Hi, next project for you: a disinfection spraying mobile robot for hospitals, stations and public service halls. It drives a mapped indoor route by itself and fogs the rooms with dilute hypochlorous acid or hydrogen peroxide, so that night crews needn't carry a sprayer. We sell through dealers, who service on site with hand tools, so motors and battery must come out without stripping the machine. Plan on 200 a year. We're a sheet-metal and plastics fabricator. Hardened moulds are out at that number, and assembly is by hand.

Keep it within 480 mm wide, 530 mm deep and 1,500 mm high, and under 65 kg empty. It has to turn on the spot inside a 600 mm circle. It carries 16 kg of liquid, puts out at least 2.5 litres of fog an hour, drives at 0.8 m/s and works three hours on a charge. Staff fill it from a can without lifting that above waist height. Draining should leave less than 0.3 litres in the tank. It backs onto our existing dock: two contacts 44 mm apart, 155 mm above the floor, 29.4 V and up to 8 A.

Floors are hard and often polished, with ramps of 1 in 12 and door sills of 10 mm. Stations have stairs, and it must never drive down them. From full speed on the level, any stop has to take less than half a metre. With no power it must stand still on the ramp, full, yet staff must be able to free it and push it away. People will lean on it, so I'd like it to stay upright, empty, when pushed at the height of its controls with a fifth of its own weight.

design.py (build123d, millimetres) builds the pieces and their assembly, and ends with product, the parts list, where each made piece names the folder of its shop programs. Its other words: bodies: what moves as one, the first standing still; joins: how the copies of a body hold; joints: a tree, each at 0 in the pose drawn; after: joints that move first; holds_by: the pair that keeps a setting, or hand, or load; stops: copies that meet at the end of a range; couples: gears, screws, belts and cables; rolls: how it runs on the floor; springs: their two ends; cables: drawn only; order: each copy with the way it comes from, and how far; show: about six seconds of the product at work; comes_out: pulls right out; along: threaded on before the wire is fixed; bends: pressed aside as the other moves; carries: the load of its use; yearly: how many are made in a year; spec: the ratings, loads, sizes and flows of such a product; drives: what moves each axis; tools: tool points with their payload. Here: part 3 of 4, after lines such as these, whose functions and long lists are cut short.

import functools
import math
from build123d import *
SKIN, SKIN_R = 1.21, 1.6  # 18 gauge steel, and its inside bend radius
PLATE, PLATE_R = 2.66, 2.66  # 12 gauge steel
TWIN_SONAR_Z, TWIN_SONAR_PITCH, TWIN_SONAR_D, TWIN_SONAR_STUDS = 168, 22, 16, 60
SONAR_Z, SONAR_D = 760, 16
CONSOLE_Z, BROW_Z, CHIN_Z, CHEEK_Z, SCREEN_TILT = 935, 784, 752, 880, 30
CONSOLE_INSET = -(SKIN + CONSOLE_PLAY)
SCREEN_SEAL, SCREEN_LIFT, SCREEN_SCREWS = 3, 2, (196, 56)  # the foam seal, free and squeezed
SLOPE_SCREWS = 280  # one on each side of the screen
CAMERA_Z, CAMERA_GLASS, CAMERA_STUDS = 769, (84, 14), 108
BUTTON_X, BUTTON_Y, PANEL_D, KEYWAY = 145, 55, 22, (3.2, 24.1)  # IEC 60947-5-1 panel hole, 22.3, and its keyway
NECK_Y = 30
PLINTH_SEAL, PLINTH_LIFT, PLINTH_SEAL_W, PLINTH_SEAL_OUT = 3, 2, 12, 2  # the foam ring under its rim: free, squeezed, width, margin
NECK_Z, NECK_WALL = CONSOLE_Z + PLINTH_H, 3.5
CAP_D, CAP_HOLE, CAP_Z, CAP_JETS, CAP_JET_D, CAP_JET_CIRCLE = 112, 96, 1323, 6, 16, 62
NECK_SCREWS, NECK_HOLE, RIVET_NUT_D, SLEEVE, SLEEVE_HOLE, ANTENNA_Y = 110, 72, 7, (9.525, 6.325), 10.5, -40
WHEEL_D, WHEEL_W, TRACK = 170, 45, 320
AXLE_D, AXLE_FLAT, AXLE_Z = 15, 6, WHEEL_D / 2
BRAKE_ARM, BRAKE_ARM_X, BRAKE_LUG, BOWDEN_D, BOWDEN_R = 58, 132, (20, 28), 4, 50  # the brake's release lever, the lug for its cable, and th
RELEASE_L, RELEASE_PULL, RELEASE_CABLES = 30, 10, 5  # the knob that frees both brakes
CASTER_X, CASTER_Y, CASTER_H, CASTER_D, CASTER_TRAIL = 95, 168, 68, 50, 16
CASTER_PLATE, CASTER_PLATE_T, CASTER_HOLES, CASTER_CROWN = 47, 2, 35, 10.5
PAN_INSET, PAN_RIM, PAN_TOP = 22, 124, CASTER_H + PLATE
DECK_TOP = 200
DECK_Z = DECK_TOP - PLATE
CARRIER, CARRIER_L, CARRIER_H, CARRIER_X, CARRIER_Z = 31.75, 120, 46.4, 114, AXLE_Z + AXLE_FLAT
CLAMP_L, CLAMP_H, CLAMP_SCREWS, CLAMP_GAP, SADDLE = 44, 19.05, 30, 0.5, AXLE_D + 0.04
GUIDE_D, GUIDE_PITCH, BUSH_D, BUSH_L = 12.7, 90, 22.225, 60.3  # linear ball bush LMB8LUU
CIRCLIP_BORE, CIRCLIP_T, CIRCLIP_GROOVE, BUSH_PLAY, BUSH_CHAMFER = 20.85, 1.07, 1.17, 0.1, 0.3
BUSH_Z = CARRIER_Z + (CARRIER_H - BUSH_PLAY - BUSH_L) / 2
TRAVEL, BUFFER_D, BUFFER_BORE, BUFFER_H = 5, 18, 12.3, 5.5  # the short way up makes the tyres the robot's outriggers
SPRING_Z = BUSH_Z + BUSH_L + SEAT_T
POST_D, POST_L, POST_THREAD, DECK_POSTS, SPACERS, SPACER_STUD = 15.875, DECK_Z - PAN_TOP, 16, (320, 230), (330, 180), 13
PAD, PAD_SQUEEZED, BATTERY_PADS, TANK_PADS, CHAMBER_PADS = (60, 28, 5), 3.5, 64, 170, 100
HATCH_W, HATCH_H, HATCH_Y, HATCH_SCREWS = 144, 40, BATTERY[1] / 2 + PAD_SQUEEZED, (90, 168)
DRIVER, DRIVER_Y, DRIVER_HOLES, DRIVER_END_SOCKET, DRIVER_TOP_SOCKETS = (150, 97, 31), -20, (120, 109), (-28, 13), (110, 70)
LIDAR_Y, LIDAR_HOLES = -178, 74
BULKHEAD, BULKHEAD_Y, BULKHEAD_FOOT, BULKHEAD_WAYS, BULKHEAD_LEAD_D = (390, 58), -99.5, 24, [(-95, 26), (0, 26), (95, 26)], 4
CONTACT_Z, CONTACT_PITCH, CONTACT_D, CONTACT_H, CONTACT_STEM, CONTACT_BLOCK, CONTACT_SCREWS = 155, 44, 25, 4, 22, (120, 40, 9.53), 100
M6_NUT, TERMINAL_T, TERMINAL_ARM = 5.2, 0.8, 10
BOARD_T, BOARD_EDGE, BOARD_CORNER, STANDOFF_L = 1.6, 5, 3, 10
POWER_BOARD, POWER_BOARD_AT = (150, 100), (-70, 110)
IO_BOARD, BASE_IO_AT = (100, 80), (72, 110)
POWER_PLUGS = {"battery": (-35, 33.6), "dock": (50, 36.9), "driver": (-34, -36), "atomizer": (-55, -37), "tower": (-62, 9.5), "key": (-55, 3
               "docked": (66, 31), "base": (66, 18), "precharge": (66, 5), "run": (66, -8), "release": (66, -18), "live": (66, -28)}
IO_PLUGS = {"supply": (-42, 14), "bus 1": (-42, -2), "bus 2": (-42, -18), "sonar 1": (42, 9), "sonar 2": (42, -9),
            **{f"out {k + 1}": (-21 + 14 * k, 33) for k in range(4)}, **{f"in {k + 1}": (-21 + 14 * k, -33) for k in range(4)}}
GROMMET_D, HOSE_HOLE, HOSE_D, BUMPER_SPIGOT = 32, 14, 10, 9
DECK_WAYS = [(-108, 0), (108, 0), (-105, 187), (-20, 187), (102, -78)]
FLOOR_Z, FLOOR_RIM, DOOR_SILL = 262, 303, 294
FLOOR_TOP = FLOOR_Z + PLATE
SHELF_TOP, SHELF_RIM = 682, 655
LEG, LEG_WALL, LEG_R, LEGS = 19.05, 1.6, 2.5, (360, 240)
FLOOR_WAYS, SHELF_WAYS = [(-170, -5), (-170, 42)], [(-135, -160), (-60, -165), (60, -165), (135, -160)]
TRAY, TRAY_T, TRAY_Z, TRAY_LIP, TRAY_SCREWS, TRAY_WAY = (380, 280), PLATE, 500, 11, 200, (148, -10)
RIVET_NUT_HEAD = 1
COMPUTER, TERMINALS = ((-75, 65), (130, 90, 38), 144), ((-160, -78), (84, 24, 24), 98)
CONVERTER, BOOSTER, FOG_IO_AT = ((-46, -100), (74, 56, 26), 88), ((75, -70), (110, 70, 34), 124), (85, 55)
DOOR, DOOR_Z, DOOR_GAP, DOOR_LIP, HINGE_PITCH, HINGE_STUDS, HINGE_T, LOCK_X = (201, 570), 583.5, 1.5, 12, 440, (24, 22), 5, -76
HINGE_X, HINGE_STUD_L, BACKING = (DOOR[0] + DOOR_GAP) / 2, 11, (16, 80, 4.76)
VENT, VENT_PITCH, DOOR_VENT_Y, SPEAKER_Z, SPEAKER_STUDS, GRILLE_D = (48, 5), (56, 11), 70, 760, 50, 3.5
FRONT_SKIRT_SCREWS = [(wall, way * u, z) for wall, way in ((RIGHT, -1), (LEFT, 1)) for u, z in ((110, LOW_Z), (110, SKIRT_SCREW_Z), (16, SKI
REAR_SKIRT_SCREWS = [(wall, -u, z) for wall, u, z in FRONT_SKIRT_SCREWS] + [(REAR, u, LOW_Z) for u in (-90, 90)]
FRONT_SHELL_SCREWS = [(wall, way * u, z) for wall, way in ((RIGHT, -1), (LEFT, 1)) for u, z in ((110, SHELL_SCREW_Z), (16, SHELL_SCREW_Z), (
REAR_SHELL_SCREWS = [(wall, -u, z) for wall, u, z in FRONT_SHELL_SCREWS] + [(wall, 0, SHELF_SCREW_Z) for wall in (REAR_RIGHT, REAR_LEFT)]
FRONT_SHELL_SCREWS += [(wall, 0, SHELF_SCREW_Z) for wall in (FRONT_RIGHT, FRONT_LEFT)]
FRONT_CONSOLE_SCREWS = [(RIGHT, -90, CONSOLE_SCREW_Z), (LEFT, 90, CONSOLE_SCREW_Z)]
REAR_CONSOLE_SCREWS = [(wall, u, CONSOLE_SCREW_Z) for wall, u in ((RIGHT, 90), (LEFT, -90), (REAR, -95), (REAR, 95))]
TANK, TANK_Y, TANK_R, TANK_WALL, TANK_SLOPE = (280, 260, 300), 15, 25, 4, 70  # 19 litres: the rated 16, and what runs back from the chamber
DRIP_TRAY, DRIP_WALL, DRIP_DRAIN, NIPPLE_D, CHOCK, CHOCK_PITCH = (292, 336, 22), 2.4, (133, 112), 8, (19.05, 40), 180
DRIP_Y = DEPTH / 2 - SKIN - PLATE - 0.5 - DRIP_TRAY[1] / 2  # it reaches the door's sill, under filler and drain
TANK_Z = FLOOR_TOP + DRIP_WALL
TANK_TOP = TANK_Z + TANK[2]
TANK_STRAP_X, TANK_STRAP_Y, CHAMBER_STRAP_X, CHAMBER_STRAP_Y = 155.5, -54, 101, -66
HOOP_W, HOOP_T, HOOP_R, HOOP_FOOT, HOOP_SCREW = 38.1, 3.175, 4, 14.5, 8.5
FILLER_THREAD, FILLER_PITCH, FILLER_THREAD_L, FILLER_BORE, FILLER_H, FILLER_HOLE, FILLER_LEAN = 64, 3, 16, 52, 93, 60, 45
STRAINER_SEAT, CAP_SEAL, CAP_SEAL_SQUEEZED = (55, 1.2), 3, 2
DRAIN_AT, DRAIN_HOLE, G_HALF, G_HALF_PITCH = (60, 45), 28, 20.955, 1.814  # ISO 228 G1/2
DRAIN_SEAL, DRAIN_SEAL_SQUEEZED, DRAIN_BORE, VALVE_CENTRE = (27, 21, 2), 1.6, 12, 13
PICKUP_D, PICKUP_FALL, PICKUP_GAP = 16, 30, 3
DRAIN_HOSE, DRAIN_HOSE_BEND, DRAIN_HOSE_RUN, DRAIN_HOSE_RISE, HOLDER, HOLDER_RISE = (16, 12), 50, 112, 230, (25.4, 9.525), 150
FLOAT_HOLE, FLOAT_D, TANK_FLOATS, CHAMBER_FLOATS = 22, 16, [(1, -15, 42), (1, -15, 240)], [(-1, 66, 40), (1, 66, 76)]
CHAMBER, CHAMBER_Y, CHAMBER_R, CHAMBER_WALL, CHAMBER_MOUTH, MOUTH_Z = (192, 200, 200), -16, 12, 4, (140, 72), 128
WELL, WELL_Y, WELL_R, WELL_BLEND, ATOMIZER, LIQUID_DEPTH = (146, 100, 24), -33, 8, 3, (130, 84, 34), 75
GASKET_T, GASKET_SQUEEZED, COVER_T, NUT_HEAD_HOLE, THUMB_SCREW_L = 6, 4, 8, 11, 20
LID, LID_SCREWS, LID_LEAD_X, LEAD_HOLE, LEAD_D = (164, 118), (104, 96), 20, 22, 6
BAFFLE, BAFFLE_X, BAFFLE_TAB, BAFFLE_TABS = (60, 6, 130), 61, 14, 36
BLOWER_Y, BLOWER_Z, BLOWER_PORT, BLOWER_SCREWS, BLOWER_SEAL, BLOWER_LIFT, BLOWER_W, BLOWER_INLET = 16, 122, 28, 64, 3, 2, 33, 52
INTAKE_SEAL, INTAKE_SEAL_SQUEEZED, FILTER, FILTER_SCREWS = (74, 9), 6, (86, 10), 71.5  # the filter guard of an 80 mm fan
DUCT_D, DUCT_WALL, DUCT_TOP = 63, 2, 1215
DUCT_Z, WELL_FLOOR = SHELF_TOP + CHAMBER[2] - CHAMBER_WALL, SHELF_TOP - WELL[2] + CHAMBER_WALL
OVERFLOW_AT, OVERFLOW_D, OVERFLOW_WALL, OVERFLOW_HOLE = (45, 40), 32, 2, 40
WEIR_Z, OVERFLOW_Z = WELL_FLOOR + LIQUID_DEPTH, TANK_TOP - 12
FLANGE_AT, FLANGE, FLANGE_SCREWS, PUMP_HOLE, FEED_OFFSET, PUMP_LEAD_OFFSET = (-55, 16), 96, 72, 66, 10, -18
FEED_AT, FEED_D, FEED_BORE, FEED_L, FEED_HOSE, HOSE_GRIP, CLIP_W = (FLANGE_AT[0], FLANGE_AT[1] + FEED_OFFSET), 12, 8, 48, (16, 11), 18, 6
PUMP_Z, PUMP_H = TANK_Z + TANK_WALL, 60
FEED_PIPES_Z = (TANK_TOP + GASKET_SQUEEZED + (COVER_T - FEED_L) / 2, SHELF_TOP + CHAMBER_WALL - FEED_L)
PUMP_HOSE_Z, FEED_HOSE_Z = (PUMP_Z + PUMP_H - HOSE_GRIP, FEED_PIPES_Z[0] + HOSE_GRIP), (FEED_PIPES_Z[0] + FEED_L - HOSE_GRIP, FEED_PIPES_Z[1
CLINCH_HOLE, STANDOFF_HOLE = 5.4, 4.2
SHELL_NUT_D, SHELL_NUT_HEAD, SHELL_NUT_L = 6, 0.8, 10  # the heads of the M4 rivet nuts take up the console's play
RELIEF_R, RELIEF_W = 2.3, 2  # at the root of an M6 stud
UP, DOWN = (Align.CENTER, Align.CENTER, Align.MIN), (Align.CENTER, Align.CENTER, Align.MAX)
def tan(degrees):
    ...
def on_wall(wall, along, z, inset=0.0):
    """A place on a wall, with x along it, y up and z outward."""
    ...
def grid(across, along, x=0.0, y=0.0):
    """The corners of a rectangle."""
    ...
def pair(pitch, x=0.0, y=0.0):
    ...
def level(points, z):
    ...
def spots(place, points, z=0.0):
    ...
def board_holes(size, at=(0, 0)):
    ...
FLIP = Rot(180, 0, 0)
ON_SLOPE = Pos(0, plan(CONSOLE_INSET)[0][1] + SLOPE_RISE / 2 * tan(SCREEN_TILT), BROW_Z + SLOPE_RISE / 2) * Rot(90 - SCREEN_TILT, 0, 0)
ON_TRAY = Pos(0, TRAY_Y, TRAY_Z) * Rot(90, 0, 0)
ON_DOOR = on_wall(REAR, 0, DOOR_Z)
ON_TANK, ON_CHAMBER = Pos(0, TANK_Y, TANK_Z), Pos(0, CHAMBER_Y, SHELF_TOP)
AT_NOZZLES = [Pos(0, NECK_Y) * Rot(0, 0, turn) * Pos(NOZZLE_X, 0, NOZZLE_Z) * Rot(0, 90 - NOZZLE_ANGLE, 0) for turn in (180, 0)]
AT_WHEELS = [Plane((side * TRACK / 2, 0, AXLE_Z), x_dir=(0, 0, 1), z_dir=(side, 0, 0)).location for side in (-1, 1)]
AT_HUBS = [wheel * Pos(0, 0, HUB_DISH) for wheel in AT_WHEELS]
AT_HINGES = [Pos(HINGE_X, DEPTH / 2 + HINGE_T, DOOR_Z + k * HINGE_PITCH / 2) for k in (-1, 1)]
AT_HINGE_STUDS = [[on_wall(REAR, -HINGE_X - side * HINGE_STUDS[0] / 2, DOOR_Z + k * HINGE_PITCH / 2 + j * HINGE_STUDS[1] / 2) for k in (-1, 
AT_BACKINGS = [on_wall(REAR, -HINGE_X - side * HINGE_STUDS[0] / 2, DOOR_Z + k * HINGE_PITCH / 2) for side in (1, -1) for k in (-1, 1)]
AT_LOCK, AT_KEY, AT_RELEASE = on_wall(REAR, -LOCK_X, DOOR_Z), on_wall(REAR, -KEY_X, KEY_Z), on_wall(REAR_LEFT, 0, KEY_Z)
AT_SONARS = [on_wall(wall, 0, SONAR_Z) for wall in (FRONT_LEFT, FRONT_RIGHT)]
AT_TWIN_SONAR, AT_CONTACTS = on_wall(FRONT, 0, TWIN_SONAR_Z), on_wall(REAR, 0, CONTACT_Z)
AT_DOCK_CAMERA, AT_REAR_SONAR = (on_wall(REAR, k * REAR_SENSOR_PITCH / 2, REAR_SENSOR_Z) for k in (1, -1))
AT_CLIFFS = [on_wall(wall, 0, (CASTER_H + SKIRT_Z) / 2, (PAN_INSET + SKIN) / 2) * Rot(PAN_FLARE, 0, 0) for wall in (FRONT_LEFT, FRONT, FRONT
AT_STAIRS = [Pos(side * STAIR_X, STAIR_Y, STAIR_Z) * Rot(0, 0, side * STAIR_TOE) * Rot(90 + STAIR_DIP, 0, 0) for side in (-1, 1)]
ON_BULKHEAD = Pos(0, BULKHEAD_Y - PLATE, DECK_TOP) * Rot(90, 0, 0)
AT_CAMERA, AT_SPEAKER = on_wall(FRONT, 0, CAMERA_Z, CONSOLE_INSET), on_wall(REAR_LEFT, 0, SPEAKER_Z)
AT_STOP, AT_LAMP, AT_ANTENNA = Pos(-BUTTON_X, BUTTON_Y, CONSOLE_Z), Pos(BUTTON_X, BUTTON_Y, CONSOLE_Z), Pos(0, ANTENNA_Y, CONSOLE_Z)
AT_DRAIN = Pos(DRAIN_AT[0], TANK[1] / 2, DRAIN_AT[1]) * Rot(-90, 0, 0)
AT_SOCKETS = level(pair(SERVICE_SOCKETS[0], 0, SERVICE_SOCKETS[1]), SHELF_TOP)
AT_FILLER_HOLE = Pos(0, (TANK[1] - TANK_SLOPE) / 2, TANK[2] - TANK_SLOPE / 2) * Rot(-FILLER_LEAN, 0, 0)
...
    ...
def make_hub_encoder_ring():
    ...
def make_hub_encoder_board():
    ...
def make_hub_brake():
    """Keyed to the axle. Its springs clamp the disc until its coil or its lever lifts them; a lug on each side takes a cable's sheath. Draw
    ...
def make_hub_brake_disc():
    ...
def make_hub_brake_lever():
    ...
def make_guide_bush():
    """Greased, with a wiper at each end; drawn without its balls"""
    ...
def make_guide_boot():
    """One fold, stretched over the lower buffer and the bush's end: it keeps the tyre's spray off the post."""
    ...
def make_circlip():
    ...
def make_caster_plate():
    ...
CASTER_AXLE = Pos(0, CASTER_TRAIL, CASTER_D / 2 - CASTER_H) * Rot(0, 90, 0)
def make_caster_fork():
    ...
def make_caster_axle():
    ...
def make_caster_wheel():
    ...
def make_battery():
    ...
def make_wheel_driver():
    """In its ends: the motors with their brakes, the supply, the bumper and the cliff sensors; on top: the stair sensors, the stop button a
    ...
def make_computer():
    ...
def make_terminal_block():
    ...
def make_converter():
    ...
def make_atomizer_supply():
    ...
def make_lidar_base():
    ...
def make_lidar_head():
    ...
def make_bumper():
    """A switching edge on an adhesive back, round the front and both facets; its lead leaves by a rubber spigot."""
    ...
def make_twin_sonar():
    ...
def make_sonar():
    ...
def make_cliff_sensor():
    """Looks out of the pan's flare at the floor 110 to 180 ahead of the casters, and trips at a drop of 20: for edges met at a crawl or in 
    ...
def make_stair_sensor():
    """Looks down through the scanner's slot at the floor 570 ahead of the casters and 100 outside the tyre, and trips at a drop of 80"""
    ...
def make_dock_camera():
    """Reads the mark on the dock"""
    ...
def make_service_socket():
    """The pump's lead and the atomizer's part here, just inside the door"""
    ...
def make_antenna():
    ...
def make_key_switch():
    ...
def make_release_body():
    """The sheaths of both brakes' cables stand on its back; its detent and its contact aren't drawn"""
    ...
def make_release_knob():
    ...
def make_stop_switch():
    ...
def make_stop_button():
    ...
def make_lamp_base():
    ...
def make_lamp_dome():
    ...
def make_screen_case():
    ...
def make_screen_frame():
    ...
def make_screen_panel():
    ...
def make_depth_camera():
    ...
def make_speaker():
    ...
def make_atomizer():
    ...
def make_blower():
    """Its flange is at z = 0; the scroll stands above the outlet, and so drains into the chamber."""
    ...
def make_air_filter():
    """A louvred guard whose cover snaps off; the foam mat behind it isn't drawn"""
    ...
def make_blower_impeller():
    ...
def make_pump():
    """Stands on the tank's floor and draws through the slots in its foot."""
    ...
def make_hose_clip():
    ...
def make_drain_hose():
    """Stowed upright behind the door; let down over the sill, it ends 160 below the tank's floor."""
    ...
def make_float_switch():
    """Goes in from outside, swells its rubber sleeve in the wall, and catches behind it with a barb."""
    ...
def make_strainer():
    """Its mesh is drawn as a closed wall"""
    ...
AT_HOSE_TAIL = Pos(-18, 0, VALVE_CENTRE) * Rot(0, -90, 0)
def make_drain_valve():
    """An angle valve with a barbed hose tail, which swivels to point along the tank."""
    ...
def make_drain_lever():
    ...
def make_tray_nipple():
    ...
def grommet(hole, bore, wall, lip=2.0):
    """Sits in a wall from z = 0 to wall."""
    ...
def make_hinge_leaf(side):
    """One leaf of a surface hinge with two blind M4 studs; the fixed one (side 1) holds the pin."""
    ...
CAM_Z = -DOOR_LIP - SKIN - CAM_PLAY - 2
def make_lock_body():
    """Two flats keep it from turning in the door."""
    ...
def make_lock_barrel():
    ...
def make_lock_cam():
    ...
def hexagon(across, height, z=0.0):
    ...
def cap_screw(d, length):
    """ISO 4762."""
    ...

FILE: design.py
def button_screw(d, length):
    """ISO 7380."""
    head, h, key = {3: (5.7, 1.65, 2), 4: (7.6, 2.2, 2.5), 5: (9.5, 2.75, 3), 6: (10.5, 3.3, 4)}[d]
    with BuildPart() as part:
        with BuildSketch(Plane.XZ):
            with BuildLine():
                Polyline((key * 0.62, h), (0, h), (0, -length), (d / 2 - 0.45, -length), (d / 2, 0.45 - length), (d / 2, 0), (head / 2, 0), (head / 2, 0.15 * h))
                RadiusArc((head / 2, 0.15 * h), (key * 0.62, h), -head * 0.62)
            make_face()
        revolve(axis=Axis.Z)
        add(hexagon(key, h, h * 0.35), mode=Mode.SUBTRACT)
    return part.part


def nut(d, locking=False):
    """ISO 4032, ISO 10511 if locking; M16 and M22 are thin panel nuts."""
    across, h = {3: (5.5, 2.4), 4: (7, 3.2), 5: (8, 4.7), 6: (10, 5.2), 16: (20, 4), 22: (27, 4)}[d]
    with BuildPart() as part:
        add(hexagon(across, h))
        if locking:
            Cylinder(across / 2 - 0.4, {4: 5, 5: 6.2, 6: 7}[d], align=UP)
        holes([(0, 0)], d)
    return part.part


def clinch_nut():
    return turned([(2, -0.9), (CLINCH_HOLE / 2, -0.9), (CLINCH_HOLE / 2, 0), (3.95, 0), (3.95, 2), (2, 2)])


def rod(d, length, z=0.0):
    return turned([(0, z), (d / 2, z), (d / 2, z + length), (0, z + length)])


def thumb_screw():
    """DIN 464 M5, without its knurl"""
    return turned([(0, -THUMB_SCREW_L), (2, -THUMB_SCREW_L), (2.5, 0.5 - THUMB_SCREW_L), (2.5, 0), (5, 0), (5, 7.5), (10, 7.5), (10, 11), (9.5, 11.5), (0, 11.5)])


def ring_terminal():
    """A flag terminal for an M6 stud."""
    with BuildPart() as part:
        add(tube(12, 6.4, TERMINAL_T))
        add(slab(6, 8, TERMINAL_T, 1, 0, 0, TERMINAL_ARM - 1))
        add(Pos(0, TERMINAL_ARM) * rod(5.4, TERMINAL_ARM))
    return part.part


def rivet_nut():
    # The bulge that setting raises behind the wall isn't drawn
    return turned([(2.5, -RIVET_NUT_HEAD), (5, -RIVET_NUT_HEAD), (5, 0), (RIVET_NUT_D / 2, 0), (RIVET_NUT_D / 2, 16), (0, 16), (0, 15), (2.5, 15)])


def shell_rivet_nut():
    r = SHELL_NUT_D / 2
    return turned([(2, SHELL_NUT_HEAD), (4, SHELL_NUT_HEAD), (4.5, 0), (r, 0), (r, -SHELL_NUT_L), (2, -SHELL_NUT_L)])


def o_ring(bore, cord):
    with BuildPart() as part:
        Torus((bore + cord) / 2, cord / 2)
    return part.part


INSIDE = Pos(0, 0, -SKIN) * FLIP  # on the back of a skin panel, facing inward
STANDOFF_TOP = DECK_Z + STANDOFF_L
AT_POWER_BOARD, AT_BASE_IO = Pos(*POWER_BOARD_AT, STANDOFF_TOP), Pos(*BASE_IO_AT, STANDOFF_TOP)
AT_FOG_IO = ON_TRAY * Pos(*FOG_IO_AT, STANDOFF_L - TRAY_T)
AT_VALVE = ON_TANK * AT_DRAIN * Pos(0, 0, DRAIN_BOSS_H + DRAIN_SEAL_SQUEEZED)
AT_LEVER, AT_DRAIN_HOSE = AT_VALVE * Pos(0, -18, VALVE_CENTRE) * Rot(90, 0, 0), AT_VALVE * AT_HOSE_TAIL
AT_PICKUP = ON_TANK * AT_DRAIN * Pos(0, 0, -DRAIN_NOSE) * Rot(0, 0, 90) * Rot(0, 180 - PICKUP_FALL, 0)
AT_HOLDER = Pos((AT_DRAIN_HOSE * Pos(0, 0, DRAIN_HOSE_RUN)).position.X, TANK_Y + TANK[1] / 2, TANK_Z + DRAIN_AT[1] + HOLDER_RISE)
AT_FILLER = ON_TANK * AT_FILLER_HOLE
AT_CAP = AT_FILLER * Pos(0, 0, FILLER_H + CAP_SEAL_SQUEEZED)
AT_FLANGE, AT_LID = (place * Pos(0, 0, GASKET_SQUEEZED) for place in (ON_TANK * AT_PUMP_HOLE, ON_CHAMBER * AT_MOUTH))
AT_COVER_SCREWS = spots(AT_FLANGE, FLANGE_HOLES) + spots(AT_LID, LID_HOLES)
AT_ATOMIZER = Pos(0, CHAMBER_Y + WELL_Y, WELL_FLOOR)
AT_TRAY_SCREWS = spots(ON_TRAY, grid(LEGS[0], TRAY_SCREWS))
AT_FLOATS = [ON_TANK * at for at in AT_TANK_FLOATS] + [ON_CHAMBER * at for at in AT_CHAMBER_FLOATS]
AT_BLOWER_SCREWS, AT_FILTER_SCREWS = spots(AT_SCROLL, BLOWER_HOLES), spots(AT_INTAKE, grid(FILTER_SCREWS, FILTER_SCREWS))
AT_SLOPE_SCREWS = spots(ON_SLOPE, pair(SLOPE_SCREWS))
AT_RIVET_NUTS = (level(grid(NECK_SCREWS, NECK_SCREWS, 0, NECK_Y), NECK_Z) + [at * Pos(0, 0, -TRAY_T - RIVET_NUT_HEAD) * FLIP for at in AT_TRAY_SCREWS]
                 + [at * Pos(0, 0, -GASKET_SQUEEZED) * FLIP for at in AT_COVER_SCREWS] + [at * Pos(0, 0, -BLOWER_LIFT) * FLIP for at in AT_BLOWER_SCREWS])
AT_HOSE_CLIPS = [Pos(*FEED_AT, z) * Rot(0, 0, 180) for low, high in (PUMP_HOSE_Z, FEED_HOSE_Z) for z in (low + 3, high - 3 - CLIP_W)] + [AT_DRAIN_HOSE * Pos(0, 0, 3)]

if __name__ == "__main__":
    m3x6, m4x6, m4x8, m6x16 = button_screw(3, 6), button_screw(4, 6), button_screw(4, 8), cap_screw(6, 16)
    m3_nut, m4_nut, m6_nut, m16_nut, m22_nut = (nut(d) for d in (3, 4, 6, 16, 22))
    clinch, stud, standoff = clinch_nut(), rod(3, 8), tube(STANDOFF_HOLE, 3, STANDOFF_L)
    each = lambda piece, places: [place * piece for place in places]
    assembly = Compound(children=[
        make_chassis_pan(),  # Chassis pan-1
        *each(make_caster_plate(), AT_CASTER_PLATES),  # Caster plate
        *each(make_caster_fork(), level(CASTERS, CASTER_H)),  # Caster fork
        *each(make_caster_wheel(), [at * CASTER_AXLE for at in level(CASTERS, CASTER_H)]),  # Caster wheel
        *each(make_caster_axle(), [at * CASTER_AXLE for at in level(CASTERS, CASTER_H)]),  # Caster axle
        *each(button_screw(5, 12), level(CASTER_SCREWS, PAN_TOP)),  # Caster screw
        *each(nut(5, True), [at * FLIP for at in level(CASTER_SCREWS, CASTER_H - CASTER_PLATE_T)]),  # Caster nut
        *each(make_hub_axle(), AT_HUBS),  # Hub axle
        *each(make_hub_stator(), AT_HUBS),  # Hub stator
        *each(make_hub_winding(), AT_HUBS),  # Hub winding
        *each(make_hub_encoder_board(), AT_HUBS),  # Hub encoder board
        *each(make_hub_bearing_inner(), [at * Pos(0, 0, z) for at in AT_HUBS for z in (-19, 8)]),  # Hub bearing inner ring
        *each(make_hub_bearing_outer(), [at * Pos(0, 0, z) for at in AT_HUBS for z in (-19, 8)]),  # Hub bearing outer ring
        *each(make_hub_drum(), AT_HUBS),  # Hub drum
        *each(make_hub_magnets(), AT_HUBS),  # Hub rotor magnets
        *each(make_hub_cover(), AT_HUBS),  # Hub cover
        *each(make_hub_seal(), AT_HUBS),  # Hub lip seal
        *each(make_hub_encoder_ring(), AT_HUBS),  # Hub encoder ring
        *each(make_hub_brake(), AT_HUBS),  # Hub brake
        *each(make_hub_brake_disc(), AT_HUBS),  # Hub brake disc
        *each(make_hub_brake_lever(), AT_HUBS),  # Hub brake lever
        *each(make_tyre(), AT_WHEELS),  # Tyre
        *each(make_wheel_carrier(), level(pair(2 * CARRIER_X), CARRIER_Z)),  # Wheel carrier
        *each(make_axle_clamp(), level(pair(2 * CARRIER_X), AXLE_Z)),  # Axle clamp
        *each(cap_screw(6, 30), [at * FLIP for at in level(grid(2 * CARRIER_X, CLAMP_SCREWS), CARRIER_Z - CLAMP_GAP - CLAMP_H)]),  # Axle screw
        *each(make_guide_bush(), level(GUIDES, BUSH_Z)),  # Guide bush

        *each(make_circlip(), level(GUIDES, CARRIER_Z + CARRIER_H) + level(GUIDES, CARRIER_Z - BUSH_PLAY - CIRCLIP_T)),  # Circlip
        *each(make_spring_seat(), level(GUIDES, BUSH_Z + BUSH_L)),  # Spring seat
        *each(make_guide_post(), level(GUIDES, PAN_TOP)),  # Guide post
        *each(make_buffer(), level(GUIDES, PAN_TOP) + level(GUIDES, DECK_Z - BUFFER_H)),  # Buffer
        *each(make_guide_boot(), level(GUIDES, PAN_TOP)),  # Guide boot
        *each(make_suspension_spring(), level(GUIDES, SPRING_Z)),  # Suspension spring
        *each(make_deck_post(), level(grid(*DECK_POSTS), PAN_TOP)),  # Deck post
        *each(m6x16, [at * FLIP for at in level(GUIDES + grid(*DECK_POSTS), CASTER_H) + level(grid(*SPACERS), DECK_Z)] + level(GUIDES, DECK_TOP) + [Pos(x, y, DECK_TOP + PLATE * (y < 0)) for x, y in grid(*DECK_POSTS)]),  # Post screw
        Pos(0, 0, PAN_TOP) * make_battery(),  # Battery-1
        Pos(0, 0, PAN_TOP) * make_battery_strap(),  # Battery strap-1
        Pos(0, 0, PAN_TOP) * make_battery_door(),  # Battery door-1
        *each(make_strap_pad(), [at * Rot(-90, 0, 0) for at in level(pair(BATTERY_PADS, 0, HATCH_Y), PAN_TOP + HATCH_H - 16)] + level(pair(TANK_PADS, 0, TANK_STRAP_Y), TANK_TOP + PAD_SQUEEZED) + level(pair(CHAMBER_PADS, 0, CHAMBER_STRAP_Y), SHELF_TOP + CHAMBER[2] + PAD_SQUEEZED)),  # Strap pad
        *each(m4x6, level(CAGE_SCREWS, PAN_TOP + SKIN) + [at * FLIP for at in level(HATCH_HOLES, CASTER_H)] + level(TANK_SCREWS, FLOOR_TOP + HOOP_T) + level(CHAMBER_SCREWS, SHELF_TOP + HOOP_T)),  # Strap screw
        *each(make_cliff_sensor(), AT_CLIFFS),  # Cliff sensor
        Pos(0, 0, DECK_Z) * make_base_deck(),  # Base deck-1
        make_bulkhead(),  # Bulkhead-1
        ON_BULKHEAD * Pos(0, PLATE + PLATE_R) * make_bulkhead_seal(),  # Bulkhead seal-1
        *each(grommet(LEAD_HOLE, BULKHEAD_LEAD_D, PLATE), [at * FLIP for at in spots(ON_BULKHEAD, BULKHEAD_WAYS)]),  # Bulkhead grommet
        *each(make_stair_sensor(), AT_STAIRS),  # Stair sensor
        *each(make_tower_spacer(), level(grid(*SPACERS), DECK_TOP)),  # Tower spacer
        *each(grommet(GROMMET_D, GROMMET_D - 5, PLATE), level(DECK_WAYS, DECK_Z) + level(FLOOR_WAYS, FLOOR_Z) + level(SHELF_WAYS, SHELF_TOP - PLATE) + spots(ON_TRAY, [TRAY_WAY], -TRAY_T)),  # Grommet
        *each(grommet(HOSE_HOLE, HOSE_D + 0.5, PLATE), level([DRIP_DRAIN], CASTER_H) + level([DRIP_DRAIN], DECK_Z)),  # Hose grommet
        *each(standoff, level(DECK_STANDOFFS, DECK_Z) + spots(ON_TRAY, board_holes(IO_BOARD, FOG_IO_AT), -TRAY_T)),  # Standoff
        AT_POWER_BOARD * make_power_board(),  # Power board-1
        *each(make_control_board(), [AT_BASE_IO, AT_FOG_IO]),  # Control board
        *each(m3x6, level(DECK_STANDOFFS, STANDOFF_TOP + BOARD_T) + spots(AT_FOG_IO, board_holes(IO_BOARD), BOARD_T)),  # Board screw
        Pos(0, DRIVER_Y, DECK_TOP) * make_wheel_driver(),  # Wheel driver-1
        Pos(0, LIDAR_Y, DECK_TOP) * make_lidar_base(),  # Lidar base-1
        Pos(0, LIDAR_Y, DECK_TOP) * make_lidar_head(),  # Lidar head-1
        *each(m4x8, level(DECK_UNIT_SCREWS, DECK_TOP + EAR) + spots(ON_TRAY, TRAY_UNIT_SCREWS, EAR)),  # Unit screw
        make_front_skirt(),  # Front skirt-1
        make_bumper(),  # Bumper-1
        AT_TWIN_SONAR * make_twin_sonar(),  # Twin sonar-1
        *each(stud, [at * FLIP for at in spots(AT_TWIN_SONAR, pair(TWIN_SONAR_STUDS))]),  # Skirt stud
        make_rear_skirt(),  # Rear skirt-1
        AT_CONTACTS * make_contact_block(),  # Contact block-1
        *each(make_dock_contact(), spots(AT_CONTACTS, pair(CONTACT_PITCH), CONTACT_BLOCK[2])),  # Dock contact
        *each(m6_nut, [at * FLIP for z in (0, -M6_NUT - TERMINAL_T) for at in spots(AT_CONTACTS, pair(CONTACT_PITCH), z)]),  # Contact nut
        *each(ring_terminal(), [at * FLIP for at in spots(AT_CONTACTS, pair(CONTACT_PITCH), -M6_NUT)]),  # Ring terminal
        *each(button_screw(4, 16), spots(AT_CONTACTS, pair(CONTACT_SCREWS), CONTACT_BLOCK[2])),  # Contact block screw
        AT_KEY * make_key_switch(),  # Key switch-1
        AT_RELEASE * make_release_body(),  # Brake release body-1
        AT_RELEASE * make_release_knob(),  # Brake release knob-1
        AT_DOCK_CAMERA * make_dock_camera(),  # Dock camera-1
        *each(m4x6, [on_wall(*screw) for screw in FRONT_SKIRT_SCREWS + REAR_SKIRT_SCREWS]),  # Skirt screw
        make_tower_floor(),  # Tower floor-1
        *each(make_frame_leg(), level(grid(*LEGS), FLOOR_TOP)),  # Frame leg
        make_chamber_shelf(),  # Chamber shelf-1
        Pos(0, DRIP_Y - DRIP_TRAY[1] / 2 - 0.5, FLOOR_TOP) * Rot(0, 0, 180) * make_tank_stop(),  # Tank stop-1
        *each(make_service_socket(), AT_SOCKETS),  # Service socket
        *each(nut(6, True), level(grid(*SPACERS), FLOOR_TOP)),  # Tower nut
        ON_TRAY * make_board_tray(),  # Board tray-1
        *each(clinch, [at * INSIDE for at in spots(AT_CONTACTS, pair(CONTACT_SCREWS))] + [at * FLIP for at in spots(ON_TRAY, TRAY_UNIT_SCREWS, -TRAY_T)] + [at * Pos(0, 0, -SKIN) * INSIDE for at in AT_SLOPE_SCREWS]),  # Clinch nut
        *each(button_screw(5, 10), AT_TRAY_SCREWS),  # Tray screw
        ON_TRAY * Pos(*COMPUTER[0]) * make_computer(),  # Navigation computer-1
        ON_TRAY * Pos(*TERMINALS[0]) * Rot(0, 0, 90) * make_terminal_block(),  # Terminal block-1
        ON_TRAY * Pos(*CONVERTER[0]) * make_converter(),  # Converter-1
        ON_TRAY * Pos(*BOOSTER[0]) * make_atomizer_supply(),  # Atomizer supply-1
        Pos(0, DRIP_Y, FLOOR_TOP + DRIP_TRAY[2]) * FLIP * make_drip_tray(),  # Drip tray-1
        *each(make_tray_chock(), level(pair(CHOCK_PITCH, 0, TANK_Y + TANK[1] / 2), TANK_Z)),  # Tray chock
        Pos(*DRIP_DRAIN, TANK_Z) * make_tray_nipple(),  # Tray nipple-1
        ON_TANK * make_tank(),  # Tank-1
        Pos(0, TANK_STRAP_Y, FLOOR_TOP) * make_tank_strap(),  # Tank strap-1
        AT_FILLER * make_filler_neck(),  # Filler neck-1
        AT_FILLER * Pos(0, 0, FILLER_H - STRAINER_SEAT[1]) * make_strainer(),  # Strainer-1
        AT_CAP * make_filler_cap(),  # Filler cap-1
        AT_CAP * make_cap_gasket(),  # Cap gasket-1
        ON_TANK * AT_DRAIN * make_drain_boss(),  # Drain boss-1
        AT_VALVE * tube(*DRAIN_SEAL, -(DRAIN_SEAL[2] + DRAIN_SEAL_SQUEEZED) / 2),  # Drain seal-1
        AT_VALVE * make_drain_valve(),  # Drain valve-1
        AT_LEVER * make_drain_lever(),  # Drain lever-1
        AT_PICKUP * make_pickup_pipe(),  # Pickup pipe-1
        AT_DRAIN_HOSE * make_drain_hose(),  # Drain hose-1
        AT_HOLDER * make_hose_holder(),  # Hose holder-1
        *each(grommet(FLOAT_HOLE, FLOAT_D - 1, TANK_WALL, 0.8), [at * FLIP for at in AT_FLOATS]),  # Float sleeve
        *each(make_float_switch(), AT_FLOATS),  # Float switch
        ON_CHAMBER * make_fog_chamber(),  # Fog chamber-1
        Pos(0, CHAMBER_STRAP_Y, SHELF_TOP) * make_chamber_strap(),  # Chamber strap-1
        Pos(*OVERFLOW_AT, OVERFLOW_Z) * make_overflow_pipe(),  # Overflow pipe-1
        ON_TANK * AT_RETURN * FLIP * grommet(OVERFLOW_HOLE, OVERFLOW_D - 1.2, TANK_WALL),  # Overflow grommet-1
        ON_TANK * AT_PUMP_HOLE * make_pump_gasket(),  # Pump gasket-1
        AT_FLANGE * make_pump_flange(),  # Pump flange-1
        *each(make_feed_pipe(), [Pos(*FEED_AT, z) for z in FEED_PIPES_Z]),  # Feed pipe
        Pos(*FEED_AT, PUMP_Z) * make_pump(),  # Pump-1
        Pos(*FEED_AT, PUMP_HOSE_Z[0]) * tube(*FEED_HOSE, PUMP_HOSE_Z[1] - PUMP_HOSE_Z[0]),  # Pump hose-1
        Pos(*FEED_AT, FEED_HOSE_Z[0]) * tube(*FEED_HOSE, FEED_HOSE_Z[1] - FEED_HOSE_Z[0]),  # Feed hose-1
        *each(make_hose_clip(), AT_HOSE_CLIPS),  # Hose clip
        AT_ATOMIZER * make_atomizer(),  # Atomizer-1
        ON_CHAMBER * AT_BLOWER * make_blower_gasket(),  # Blower gasket-1
        AT_SCROLL * make_blower(),  # Blower-1
        AT_SCROLL * BLOWER_AXIS * make_blower_impeller(),  # Blower impeller-1
        *each(button_screw(5, 12), [at * Pos(0, 0, EAR) for at in AT_BLOWER_SCREWS]),  # Blower screw
        AT_INLET * make_intake_gasket(),  # Intake gasket-1
        AT_INLET * Pos(0, 0, INTAKE_SEAL_SQUEEZED) * Rot(0, 0, -90) * make_intake_pipe(),  # Intake pipe-1
        AT_INTAKE * INSIDE * make_intake_stub(),  # Intake stub-1
        AT_INTAKE * INSIDE * make_intake_flange(),  # Intake flange-1
        AT_INTAKE * make_air_filter(),  # Air filter-1
        *each(button_screw(4, 20), [at * Pos(0, 0, EAR) for at in AT_FILTER_SCREWS]),  # Filter screw
        *each(nut(4, True), [at * INSIDE * Pos(0, 0, COVER_T) for at in AT_FILTER_SCREWS]),  # Filter nut
        ON_CHAMBER * AT_MOUTH * make_chamber_gasket(),  # Chamber gasket-1
        AT_LID * make_chamber_lid(),  # Chamber lid-1
        AT_LID * Plane((BAFFLE_X - BAFFLE[1] / 2, 0, 0), x_dir=(0, 1, 0), z_dir=(1, 0, 0)).location * make_guide_plate(),  # Guide plate-1
        *each(thumb_screw(), [at * Pos(0, 0, COVER_T) for at in AT_COVER_SCREWS]),  # Thumb screw
        *each(grommet(LEAD_HOLE, LEAD_D, COVER_T), [AT_FLANGE * Pos(0, PUMP_LEAD_OFFSET, COVER_T) * FLIP, AT_LID * Pos(LID_LEAD_X, 0, COVER_T) * FLIP]),  # Lead grommet
        Pos(0, NECK_Y, DUCT_Z) * make_fog_duct(),  # Fog duct-1
        make_front_shell(),  # Front shell-1
        *each(make_sonar(), [*AT_SONARS, AT_REAR_SONAR]),  # Sonar
        make_rear_shell(),  # Rear shell-1
        ON_DOOR * make_door_keeper(),  # Door keeper-1
        ON_DOOR * make_door(),  # Door-1
        *each(make_hinge_leaf(1), AT_HINGES),  # Hinge fixed leaf
        *each(make_hinge_leaf(-1), AT_HINGES),  # Hinge door leaf
        *each(make_hinge_backing(), [at * INSIDE for at in AT_BACKINGS]),  # Hinge backing
        *each(m4_nut, [at * INSIDE * Pos(0, 0, BACKING[2]) for at in AT_HINGE_STUDS[0] + AT_HINGE_STUDS[1]]),  # Hinge nut
        AT_LOCK * make_lock_body(),  # Lock body-1
        AT_LOCK * make_lock_barrel(),  # Lock barrel-1
        AT_LOCK * make_lock_cam(),  # Lock cam-1
        AT_LOCK * Pos(0, 0, CAM_Z) * FLIP * m4x8,  # Cam screw-1
        AT_SPEAKER * make_speaker(),  # Speaker-1
        *each(stud, [at * FLIP for at in spots(AT_SPEAKER, grid(SPEAKER_STUDS, SPEAKER_STUDS))]),  # Shell stud
        *each(m4x6, [on_wall(*screw) for screw in FRONT_SHELL_SCREWS + REAR_SHELL_SCREWS]),  # Shell screw
        *each(shell_rivet_nut(), [on_wall(*screw) for screw in FRONT_CONSOLE_SCREWS + REAR_CONSOLE_SCREWS]),  # Shell rivet nut
        make_console(),  # Console-1
        *each(button_screw(4, 16), [on_wall(*screw, CONSOLE_INSET) for screw in FRONT_CONSOLE_SCREWS + REAR_CONSOLE_SCREWS] + AT_SLOPE_SCREWS),  # Console screw
        ON_SLOPE * make_screen_gasket(),  # Screen gasket-1
        ON_SLOPE * make_screen_case(),  # Screen case-1
        ON_SLOPE * make_screen_frame(),  # Screen frame-1
        ON_SLOPE * make_screen_panel(),  # Screen panel-1
        *each(make_screen_clamp(), [ON_SLOPE, ON_SLOPE * Rot(0, 0, 180)]),  # Screen clamp
        *each(button_screw(4, 10), [at * FLIP for at in spots(ON_SLOPE, grid(*SCREEN_SCREWS), SCREEN_BACK - SKIN)]),  # Screen screw
        AT_CAMERA * make_depth_camera(),  # Depth camera-1
        *each(stud, [at * FLIP for at in spots(AT_CAMERA, pair(CAMERA_STUDS))]),  # Console stud
        *each(m3_nut, [at * INSIDE for at in spots(AT_TWIN_SONAR, pair(TWIN_SONAR_STUDS), -2) + spots(AT_SPEAKER, grid(SPEAKER_STUDS, SPEAKER_STUDS), -2) + spots(AT_CAMERA, pair(CAMERA_STUDS), -2)]),  # Stud nut
        AT_STOP * make_stop_switch(),  # Emergency stop switch-1
        AT_STOP * make_stop_button(),  # Emergency stop button-1
        AT_LAMP * make_lamp_base(),  # Lamp base-1
        AT_LAMP * make_lamp_dome(),  # Lamp dome-1
        AT_ANTENNA * make_antenna(),  # Antenna-1
        *each(m16_nut, [at * INSIDE for at in (*AT_SONARS, AT_ANTENNA, AT_REAR_SONAR, AT_DOCK_CAMERA)] + [at * Pos(0, 0, -PLATE) * FLIP for at in AT_CLIFFS + AT_SOCKETS + AT_STAIRS]),  # Small panel nut
        *each(m22_nut, [at * INSIDE for at in (AT_KEY, AT_LOCK, AT_STOP, AT_LAMP, AT_RELEASE)]),  # Panel nut
        Pos(0, NECK_Y, CONSOLE_Z) * FLIP * grommet(NECK_HOLE, DUCT_D - 1.2, SKIN),  # Console grommet-1
        Pos(0, NECK_Y, CONSOLE_Z) * make_plinth_gasket(),  # Plinth gasket-1
        Pos(0, NECK_Y, CONSOLE_Z + PLINTH_LIFT) * make_plinth(),  # Plinth-1
        *each(make_neck_sleeve(), level(grid(NECK_SCREWS, NECK_SCREWS, 0, NECK_Y), CONSOLE_Z)),  # Neck sleeve
        Pos(0, NECK_Y, NECK_Z) * make_neck_and_head(),  # Neck and head-1
        *each(rivet_nut(), AT_RIVET_NUTS),  # Rivet nut
        *each(cap_screw(5, 45), [at * INSIDE for at in level(grid(NECK_SCREWS, NECK_SCREWS, 0, NECK_Y), CONSOLE_Z)]),  # Neck screw
        Pos(0, NECK_Y, NECK_Z) * grommet(NECK_HOLE, DUCT_D - 1.2, NECK_WALL),  # Duct grommet-1
        *each(make_nozzle(), AT_NOZZLES),  # Nozzle
        Pos(0, NECK_Y, CAP_Z) * make_head_cap(),  # Head cap-1
        Pos(0, NECK_Y, CAP_Z + CAP_RING_Z) * o_ring(*CAP_RING),  # Cap O-ring-1
    ])


# ---- The product

def n(name, *numbers):
    return [f"{name}-{k}" for k in numbers]


def run(name, first, last):
    return n(name, *range(first, last + 1))


def at(place, *point):
    return list((place * Pos(*point or (0, 0, 0))).position)


def out(place, sign=1):
    """The direction of a place's z axis."""
    return [round(sign * v, 6) for v in place.z_axis.direction]


def put(copies, way=(0, 0, 1), travel=40):
    return {"put": [copies] if isinstance(copies, str) else copies, "from": list(way), "travel": travel}


def first(copies):
    return {"put": [copies] if isinstance(copies, str) else copies}


def group(name, *steps):
    return {"group": name, "steps": list(steps)}


def wall_screws(name, start, screws):
    return [put([f"{name}-{start + k}" for k, s in enumerate(screws) if s[0] == wall], out(on_wall(wall, 0, 0)), 20) for wall in sorted({s[0] for s in screws})]


def lead(d, *points, finish="black rubber", start="frame", radius=None):
    """A cable in straight runs between points, with bends of that radius or of 3.2 diameters; its first run may be on another body."""
    points = [Vector(p) for p in points]
    ways = [(b - a).normalized() for a, b in zip(points, points[1:])]
    through = [(points[0], ways[0])]
    for corner, before, after in zip(points[1:], ways, ways[1:]):
        reach = (radius or 3.2 * d) * tan(before.get_angle(after) / 2)
        through += [(corner - before * reach, before), (corner + after * reach, after)]
    through.append((points[-1], ways[-1]))
    return {"d": d, "finish": finish, "through": [[start if k < 3 else "frame", [round(v, 2) for v in p], [round(v, 4) for v in way]] for k, (p, way) in enumerate(through)]}

def bowden(k, *points):
    """From a brake's lever, through the lug behind it, by these points to the release knob."""
    x, z, (y, _) = (2 * k - 3) * BRAKE_ARM_X, AXLE_Z + BRAKE_ARM, pair(RELEASE_CABLES)[k - 1]
    cable = lead(BOWDEN_D, (x, BRAKE_LUG[1], z), (x, WHEEL_D / 2, z), *points, *[at(AT_RELEASE, 0, y, -RELEASE_L - back) for back in (30, 0)], radius=BOWDEN_R)
    cable["through"][0][0] = f"{SIDES[k]} carrier"
    cable["through"] = [[f"{SIDES[k]} brake lever", [x, 4, z], Y], *cable["through"], ["release knob", at(AT_RELEASE, 0, y, 4 - RELEASE_L), out(AT_RELEASE)]]
    return cable


def twin(d, aside, *points):
    """Two single cores side by side; at the start, the red one lies aside of the points."""
    points, aside = [Vector(p) for p in points], Vector(aside)
    ways, offsets = [(b - a).normalized() for a, b in zip(points, points[1:])], [aside]
    for before, after in zip(ways, ways[1:]):
        offsets.append(aside - before * aside.dot(before + after) / before.dot(before + after))
        aside = offsets[-1] - after * offsets[-1].dot(after)
    return [lead(d, *[p + offset * side for p, offset in zip(points, offsets + [aside])], finish=colour) for side, colour in ((1, "red rubber"), (-1, "black rubber"))]


PLUG_H, FLAT_PLUG_Z = BOARD_T + 8, STANDOFF_TOP + BOARD_T + 4


def flat_plug(name, reach=4):
    """On the axis of a plug at the power board's edge, so far out from its pins."""
    x, y = POWER_PLUGS[name]
    return [x + POWER_BOARD_AT[0], y + POWER_BOARD_AT[1] + math.copysign(reach, y), FLAT_PLUG_Z]


def power_plug(name, z=None):
    x, y, top = at(AT_POWER_BOARD, *POWER_PLUGS[name], PLUG_H)
    return [x, y, z or top]


def base_plug(name, z=None):
    x, y, top = at(AT_BASE_IO, *IO_PLUGS[name], PLUG_H)
    return [x, y, z or top]


def jumper(d, on_power_board, on_control_board, z, **more):
    return lead(d, power_plug(on_power_board), power_plug(on_power_board, z), base_plug(on_control_board, z), base_plug(on_control_board), **more)


def cliff_plug(k, x, y=0):
    """From the plug of a cliff sensor, straight out."""
    return [at(AT_CLIFFS[k], x, y, z) for z in (-26, -42)]


def driver_plug(k, z=None):
    """Over one of the sockets on top of the wheel driver."""
    return [*grid(*DRIVER_TOP_SOCKETS, 0, DRIVER_Y)[k], z or DECK_TOP + DRIVER[2] + 2]


def bulkhead_way(k, ahead):
    """Straight through a grommet of the bulkhead, from ahead of it."""
    return [at(ON_BULKHEAD, *BULKHEAD_WAYS[k], z) for z in (ahead, -20)]


def tray(*points):
    return [at(ON_TRAY, *p) for p in points]


def terminal_plug(k, reach):
    """From a socket of the terminal block, counted from below, straight out."""
    (x, y), size, _ = TERMINALS
    return tray(*[(x + size[1] / 2 + 5 + u, y - 30 + 20 * k, SOCKET_Z) for u in (0, reach)])


def fog_plug(name, rise):
    """From a plug of the tower's control board, straight out to rise above the tray."""
    x, y = (a + b for a, b in zip(FOG_IO_AT, IO_PLUGS[name]))
    return [at(AT_FOG_IO, *IO_PLUGS[name], PLUG_H), *tray((x, y, rise))]


def made(material, finish, **more):
    return {"material": material, "finish": finish, **more}


def thread(male, d, pitch, start, end):
    return {"male": male, "d": d, "pitch": pitch, "from": list(start), "to": list(end)}


def bought(name, finish, grams, material="ABS", **more):
    return {"bought": name, "finish": finish, "grams": grams, "material": material, **more}


def panel_thread(d, length):
    return [thread(True, d, 1, (0, 0, 0), (0, 0, -length))]


STEEL, SHEET, ALUMINIUM, STAINLESS = "mild steel S235", "steel DC01", "aluminium 6061-T6", "stainless steel 304"
ALUMINIUM_SHEET, SPONGE = "aluminium 5052-H32", "foam"  # the foam is closed-cell EPDM sponge
WHITE, BLACK, GLOSS_BLACK, GREY, NATURAL = "#f4f6f6 paint", "#17191c paint", "#1c2224 paint", "dark grey paint", "#e6e4da plastic"
HUB = "brushless hub motor 6.5 inch 24 V 150 W, direct drive, with Hall sensors, 1024 line encoder and spring-applied 4 N m brake with release lever"
CASTER = "swivel plate castor, 50 mm polyurethane wheel, ball race, plate 47 x 47, 30 kg"
LIDAR = "lidar scanner 360 degrees 12 m 5 V 2 W, brushless motor with encoder"
BLOWER = "waterproof centrifugal blower with brushless motor 24 V 18 W and Hall sensor, 35 m3/h"
TOUCH = "touch screen 8 inch 12 V 6 W, panel mount"
STOP = "emergency stop button 22 mm, latching, two normally closed contacts 6 A"
LAMP = "green LED signal lamp 22 mm 24 V 1 W"
RELEASE = "pull knob 22 mm for two Bowden cables, 10 mm stroke, with detent and a normally closed contact 3 A"
HINGE, LOCK, VALVE = "surface hinge 40 x 40 with M4 studs", "quarter-turn cam lock 22 mm with detent", "PP angle ball valve G1/2 with FKM seats and a 12 mm swivel hose tail"
MADE = {
    "Chassis pan": made(STEEL, BLACK), "Base deck": made(STEEL, BLACK), "Front skirt": made(SHEET, BLACK), "Rear skirt": made(SHEET, BLACK),
    "Guide post": made("hardened shaft steel", "chrome"), "Deck post": made(ALUMINIUM, "aluminium"),
    "Tower spacer": made("free-cutting steel 11SMnPb30", BLACK, threads=[thread(True, 6, 1, (0, 0, FLOOR_Z - DECK_TOP + RELIEF_W), (0, 0, FLOOR_Z - DECK_TOP + SPACER_STUD))]),
    "Wheel carrier": made(ALUMINIUM, "aluminium"), "Axle clamp": made(ALUMINIUM, "aluminium"), "Spring seat": made("acetal (POM)", "white plastic"),
    "Buffer": made("rubber EPDM", "black rubber"), "Suspension spring": made(STAINLESS, "stainless steel"), "Battery strap": made(SHEET, GREY), "Battery door": made(STEEL, BLACK),
    "Strap pad": made(SPONGE, "black rubber"), "Contact block": made("acetal (POM)", "black plastic"), "Dock contact": made("brass C360", "nickel"),
    "Power board": made("FR4", "green"), "Control board": made("FR4", "green"),
    "Tower floor": made(STEEL, BLACK), "Frame leg": made(STEEL, BLACK), "Chamber shelf": made(STEEL, BLACK), "Tank stop": made(STEEL, BLACK), "Board tray": made(ALUMINIUM_SHEET, "aluminium"),
    "Front shell": made(SHEET, WHITE), "Rear shell": made(SHEET, WHITE), "Door": made(SHEET, WHITE), "Door keeper": made(SHEET, WHITE), "Hinge backing": made(STEEL, GREY),
    "Console": made(SHEET, GLOSS_BLACK), "Screen clamp": made(SHEET, GREY), "Screen gasket": made(SPONGE, "black rubber"),
    "Plinth": made("ABS", "#141618 plastic"), "Neck sleeve": made(ALUMINIUM, "aluminium"),
    "Neck and head": made("PP", "#f6f8f8 plastic"), "Head cap": made("PP", "#f6f8f8 plastic"), "Nozzle": made("PP", "#141618 plastic"),
    "Tank": made("HDPE", NATURAL), "Drip tray": made("HDPE", "grey plastic"), "Tank strap": made(ALUMINIUM_SHEET, "aluminium"), "Drain boss": made("HDPE", NATURAL),
    "Filler neck": made("HDPE", NATURAL, threads=[thread(True, FILLER_THREAD, FILLER_PITCH, (0, 0, FILLER_H - FILLER_THREAD_L), (0, 0, FILLER_H))]),
    "Filler cap": made("PP", "blue plastic", threads=[thread(False, FILLER_THREAD, FILLER_PITCH, (0, 0, -FILLER_CAP_DEPTH), (0, 0, -FILLER_RELIEF))]),
    "Fog chamber": made("PP", NATURAL), "Chamber gasket": made(SPONGE, "black rubber"), "Chamber lid": made("PP", "grey plastic"),
    "Guide plate": made("PP", "grey plastic"), "Fog duct": made("PP", "grey plastic"), "Overflow pipe": made("PP", "grey plastic"),
    "Feed pipe": made("PP", "grey plastic"), "Pump flange": made("PP", "grey plastic"), "Pump gasket": made(SPONGE, "black rubber"), "Chamber strap": made(ALUMINIUM_SHEET, "aluminium"),
    "Tray chock": made("HDPE", NATURAL), "Pickup pipe": made("HDPE", NATURAL), "Hose holder": made("HDPE", NATURAL),
    "Intake pipe": made("PP", "grey plastic"), "Intake stub": made("PP", "grey plastic"), "Intake flange": made("PP", "grey plastic"), "Intake gasket": made(SPONGE, "black rubber"),
    "Blower gasket": made(SPONGE, "black rubber"), "Cap gasket": made(SPONGE, "black rubber"),
    "Bulkhead": made(ALUMINIUM_SHEET, BLACK), "Bulkhead seal": made(SPONGE, "black rubber"), "Plinth gasket": made(SPONGE, "black rubber"),
}
LOCKED = " with nylon locking patch"
M4X6, M4X8, M4X16 = (f"ISO7380 M4x{length}{LOCKED}" for length in (6, 8, 16))
STANDARD = {
    "Caster screw": "ISO7380 M5x12", "Axle screw": "ISO4762 M6x30" + LOCKED, "Post screw": "ISO4762 M6x16" + LOCKED, "Board screw": "ISO7380 M3x6" + LOCKED,
    "Contact block screw": M4X16, "Neck screw": "ISO4762 M5x45" + LOCKED, "Blower screw": "ISO7380 M5x12" + LOCKED, "Filter screw": "ISO7380 M4x20",
    "Strap screw": M4X6, "Unit screw": M4X8, "Cam screw": M4X8, "Screen screw": "ISO7380 M4x10" + LOCKED, "Shell screw": M4X6, "Tray screw": "ISO7380 M5x10" + LOCKED,
    "Standoff": "STANDOFF M3x10", "Clinch nut": "CLINCH M4",
    "Tower nut": "ISO7040 M6", "Caster nut": "ISO7040 M5", "Filter nut": "ISO10511 M4", "Contact nut": "ISO4032 M6",
    "Hinge nut": "ISO4032 M4" + LOCKED, "Stud nut": "ISO4032 M3" + LOCKED,
}
WETTED = ("Blower screw", "Neck screw")
HINGE_THREADS = lambda side: [thread(True, 4, 0.7, (side * HINGE_STUDS[0] / 2, -HINGE_T, z), (side * HINGE_STUDS[0] / 2, -HINGE_T - HINGE_STUD_L, z)) for z, _ in pair(HINGE_STUDS[1])]
BOUGHT = {
    "Hub axle": bought(HUB, "steel", 110, "steel C45"), "Hub stator": bought(HUB, "steel", 760, "electrical steel M270-35A"), "Hub winding": bought(HUB, "copper", 430, "copper"),
    "Hub encoder board": bought(HUB, "green", 8, "FR4"), "Hub encoder ring": bought(HUB, "blackened steel", 10, STEEL),
    "Hub bearing inner ring": bought(HUB, "steel", 14, "bearing steel 100Cr6"), "Hub bearing outer ring": bought(HUB, "steel", 25, "bearing steel 100Cr6"),
    "Hub drum": bought(HUB, "dark grey paint", 515, "aluminium A380"), "Hub rotor magnets": bought(HUB, "nickel", 275, STEEL), "Hub cover": bought(HUB, "dark grey paint", 150, "aluminium A380"),
    "Hub lip seal": bought(HUB, "black rubber", 4, "rubber NBR"), "Tyre": bought(HUB, "black rubber", 450, "rubber NR"),
    "Hub brake": bought(HUB, "zinc steel", 380, STEEL), "Hub brake disc": bought(HUB, "stainless steel", 60, STAINLESS), "Hub brake lever": bought(HUB, "stainless steel", 14, STAINLESS),
    "Guide bush": bought("stainless long linear ball bush LMB8LUU, 12.7 x 22.225 x 60.3, sealed and greased", "stainless steel", 80, "stainless steel 420"),
    "Guide boot": bought("single-fold dust boot, cuffs 18 and 22 mm", "black rubber", 2, "rubber EPDM"),
    "Circlip": bought("stainless external circlip for a 7/8 inch shaft", "stainless steel", 1.5, "stainless spring steel 301", flexible=True),
    "Caster plate": bought(CASTER, BLACK, 70, STEEL),
    "Caster fork": bought(CASTER, BLACK, 70, STEEL), "Caster axle": bought(CASTER, "zinc steel", 25, STEEL), "Caster wheel": bought(CASTER, "#2b3a3c plastic", 65, "PA6"),
    "Battery": bought("lithium-ion battery pack 25.9 V 35 Ah 906 Wh with protection board, thermistor and enable input", "#2450a0 plastic", 5600),
    "Wheel driver": bought("two-channel servo driver for hub motors 24 V, 15 A a channel, 30 A peak, RS-485, with a torque-off input, four limit inputs and two brake outputs", BLACK, 420, ALUMINIUM),
    "Navigation computer": bought("fanless navigation computer 12 V 15 W with inertial unit, radio, amplifier and two RS-485 ports", BLACK, 520, ALUMINIUM),
    "Terminal block": bought("plug-in distribution block, 6 poles 20 A", "#3f8f4a plastic", 60, "PA6"),
    "Converter": bought("DC converter 24 V to 12 V 5 A, potted", "aluminium", 190, ALUMINIUM),
    "Atomizer supply": bought("DC converter 24 V to 45 V 200 W with enable input", "aluminium", 340, ALUMINIUM),
    "Lidar base": bought(LIDAR, "black plastic", 110), "Lidar head": bought(LIDAR, "#26262c plastic", 60),
    "Bumper": bought("switching bumper edge 25 mm, normally closed, self-adhesive", "#1d2326 rubber", 130, "rubber EPDM"),
    "Twin sonar": bought("ultrasonic range sensor, two transducers, 5 V", "aluminium", 18),
    "Sonar": bought("ultrasonic range sensor M16 5 V", "black plastic", 15, threads=panel_thread(SONAR_D, 18)),
    "Cliff sensor": bought("infrared floor sensor M16 24 V, range set to 180 mm, contact closed while it sees the floor", "black plastic", 18, threads=panel_thread(SONAR_D, 18)),
    "Stair sensor": bought("laser distance sensor M16 24 V, class 1, IP67, potted lead, 10 ms, range set to 850 mm, contact closed while it sees the floor", "black plastic", 20, threads=panel_thread(SONAR_D, 18)),
    "Dock camera": bought("infrared camera M16, USB 5 V 1 W", "black plastic", 20, threads=panel_thread(SONAR_D, 18)),
    "Service socket": bought("keyed feed-through socket M16, 2 poles 8 A, IP67", "black plastic", 14, "PA6", threads=panel_thread(SONAR_D, 12)),
    "Antenna": bought("puck antenna 2.4 and 5 GHz, M16", "black plastic", 25, threads=panel_thread(SONAR_D, 12)),
    "Key switch": bought("key switch 22 mm, two contacts 6 A", "chrome", 45, "zinc", threads=panel_thread(PANEL_D, 26)),
    "Brake release body": bought(RELEASE, "black plastic", 25, "PA6", threads=panel_thread(PANEL_D, RELEASE_L)), "Brake release knob": bought(RELEASE, "yellow plastic", 12, "PA6"),
    "Emergency stop switch": bought(STOP, "black plastic", 35, "PA6", threads=panel_thread(PANEL_D, 36)), "Emergency stop button": bought(STOP, "#f2681c plastic", 14, "PA6"),
    "Lamp base": bought(LAMP, "#12b85a plastic", 30, "PC", threads=panel_thread(PANEL_D, 22)), "Lamp dome": bought(LAMP, "#e6fff0 plastic", 12, "PC"),
    "Small panel nut": bought("panel nut M16 x 1", "black plastic", 2, "PA6", threads=[thread(False, SONAR_D, 1, (0, 0, 0), (0, 0, 4))]),
    "Panel nut": bought("panel nut M22 x 1", "black plastic", 3, "PA6", threads=[thread(False, PANEL_D, 1, (0, 0, 0), (0, 0, 4))]),
    "Screen case": bought(TOUCH, "#eef0f2 plastic", 620, threads=[thread(False, 4, 0.7, (x, y, SCREEN_BACK), (x, y, SCREEN_BACK + 10)) for x, y in grid(*SCREEN_SCREWS)]),
    "Screen frame": bought(TOUCH, "#55585e plastic", 20), "Screen panel": bought(TOUCH, "#fbfdff plastic", 140, "glass"),
    "Depth camera": bought("depth camera USB 5 V 2 W with dark front glass", GLOSS_BLACK, 70, ALUMINIUM), "Speaker": bought("speaker 50 mm 4 ohm 5 W", "black plastic", 75),
    "Atomizer": bought("ultrasonic atomizer, six heads 1.7 MHz 45 V 180 W 3 L/h, IP67", "stainless steel", 950, "stainless steel 316"),
    "Cap O-ring": {"bought": f"ORING {CAP_RING[0]}x{CAP_RING[1]}", "material": "silicone"},
    "Air filter": bought("filter guard for an 80 mm fan, with washable foam mat", "black plastic", 22),
    "Thumb screw": bought("knurled thumb screw DIN 464 M5 x 20", "stainless steel", 17, "stainless steel 316", threads=[thread(True, 5, 0.8, (0, 0, 0), (0, 0, -THUMB_SCREW_L))]),
    "Blower": bought(BLOWER, "black plastic", 150, "PBT-GF30"), "Blower impeller": bought(BLOWER, "black plastic", 35, "PBT-GF30"),
    "Pump": bought("submersible sealless brushless pump 24 V 5 W 2 L/min", "black plastic", 110, "PPS-GF40"),
    "Float switch": bought("PP side-entry float switch 16 mm, reed contact 0.5 A", "white plastic", 20, "PP"),
    "Float sleeve": bought("sealing sleeve 16 mm for a 22 mm hole", "black rubber", 3, "rubber FKM"), "Hose grommet": bought("rubber grommet for a 14 mm hole", "black rubber", 1, "rubber EPDM"),
    "Strainer": bought("filler strainer basket 50 mm, stainless mesh", "stainless steel", 20, STAINLESS),
    "Drain valve": bought(VALVE, "grey plastic", 30, "PP", threads=[thread(True, G_HALF, G_HALF_PITCH, (0, 0, 0), (0, 0, -12))]), "Drain lever": bought(VALVE, "red plastic", 4, "PP"),
    "Drain seal": bought("flat seal for G1/2, 27 x 21 x 2", "black rubber", 1, "rubber FKM"), "Drain hose": bought("silicone hose 12 x 16", "white rubber", 32, "silicone"),
    "Pump hose": bought("silicone hose 11 x 16, 256 long", "white rubber", 31, "silicone"), "Feed hose": bought("silicone hose 11 x 16, 75 long", "white rubber", 9, "silicone"),
    "Hose clip": bought("snap-grip hose clip 16 mm", "white plastic", 1, "PP"),
    "Ring terminal": bought("crimp flag terminal M6, 2.5 mm2", "nickel", 2, "copper"),
    "Tray nipple": bought("weld-in hose nipple 8 mm", "grey plastic", 1, "HDPE"),
    "Grommet": bought("rubber grommet for a 32 mm hole", "black rubber", 3, "rubber EPDM"), "Duct grommet": bought("pipe grommet for 63 mm pipe", "black rubber", 14, "rubber FKM"),
    "Overflow grommet": bought("pipe grommet for 32 mm pipe", "black rubber", 7, "rubber FKM"), "Lead grommet": bought("slit sealing grommet for a 6 mm lead in a 22 mm hole", "black rubber", 7, "rubber FKM"),
    "Bulkhead grommet": bought("slit sealing grommet for a 4 mm lead in a 22 mm hole", "black rubber", 4, "rubber EPDM"), "Console grommet": bought("sheet grommet for 63 mm pipe", "black rubber", 9, "rubber EPDM"),
    "Rivet nut": bought("closed-end rivet nut M5 with a seal under its head", "stainless steel", 3, "stainless steel 316", threads=[thread(False, 5, 0.8, (0, 0, -RIVET_NUT_HEAD), (0, 0, 15))]),
    "Shell rivet nut": bought("flat-head rivet nut M4", "stainless steel", 1, STAINLESS, threads=[thread(False, 4, 0.7, (0, 0, SHELL_NUT_HEAD), (0, 0, -SHELL_NUT_L))]),
    "Hinge fixed leaf": bought(HINGE, "black paint", 26, "zinc", threads=HINGE_THREADS(1)), "Hinge door leaf": bought(HINGE, "black paint", 22, "zinc", threads=HINGE_THREADS(-1)),
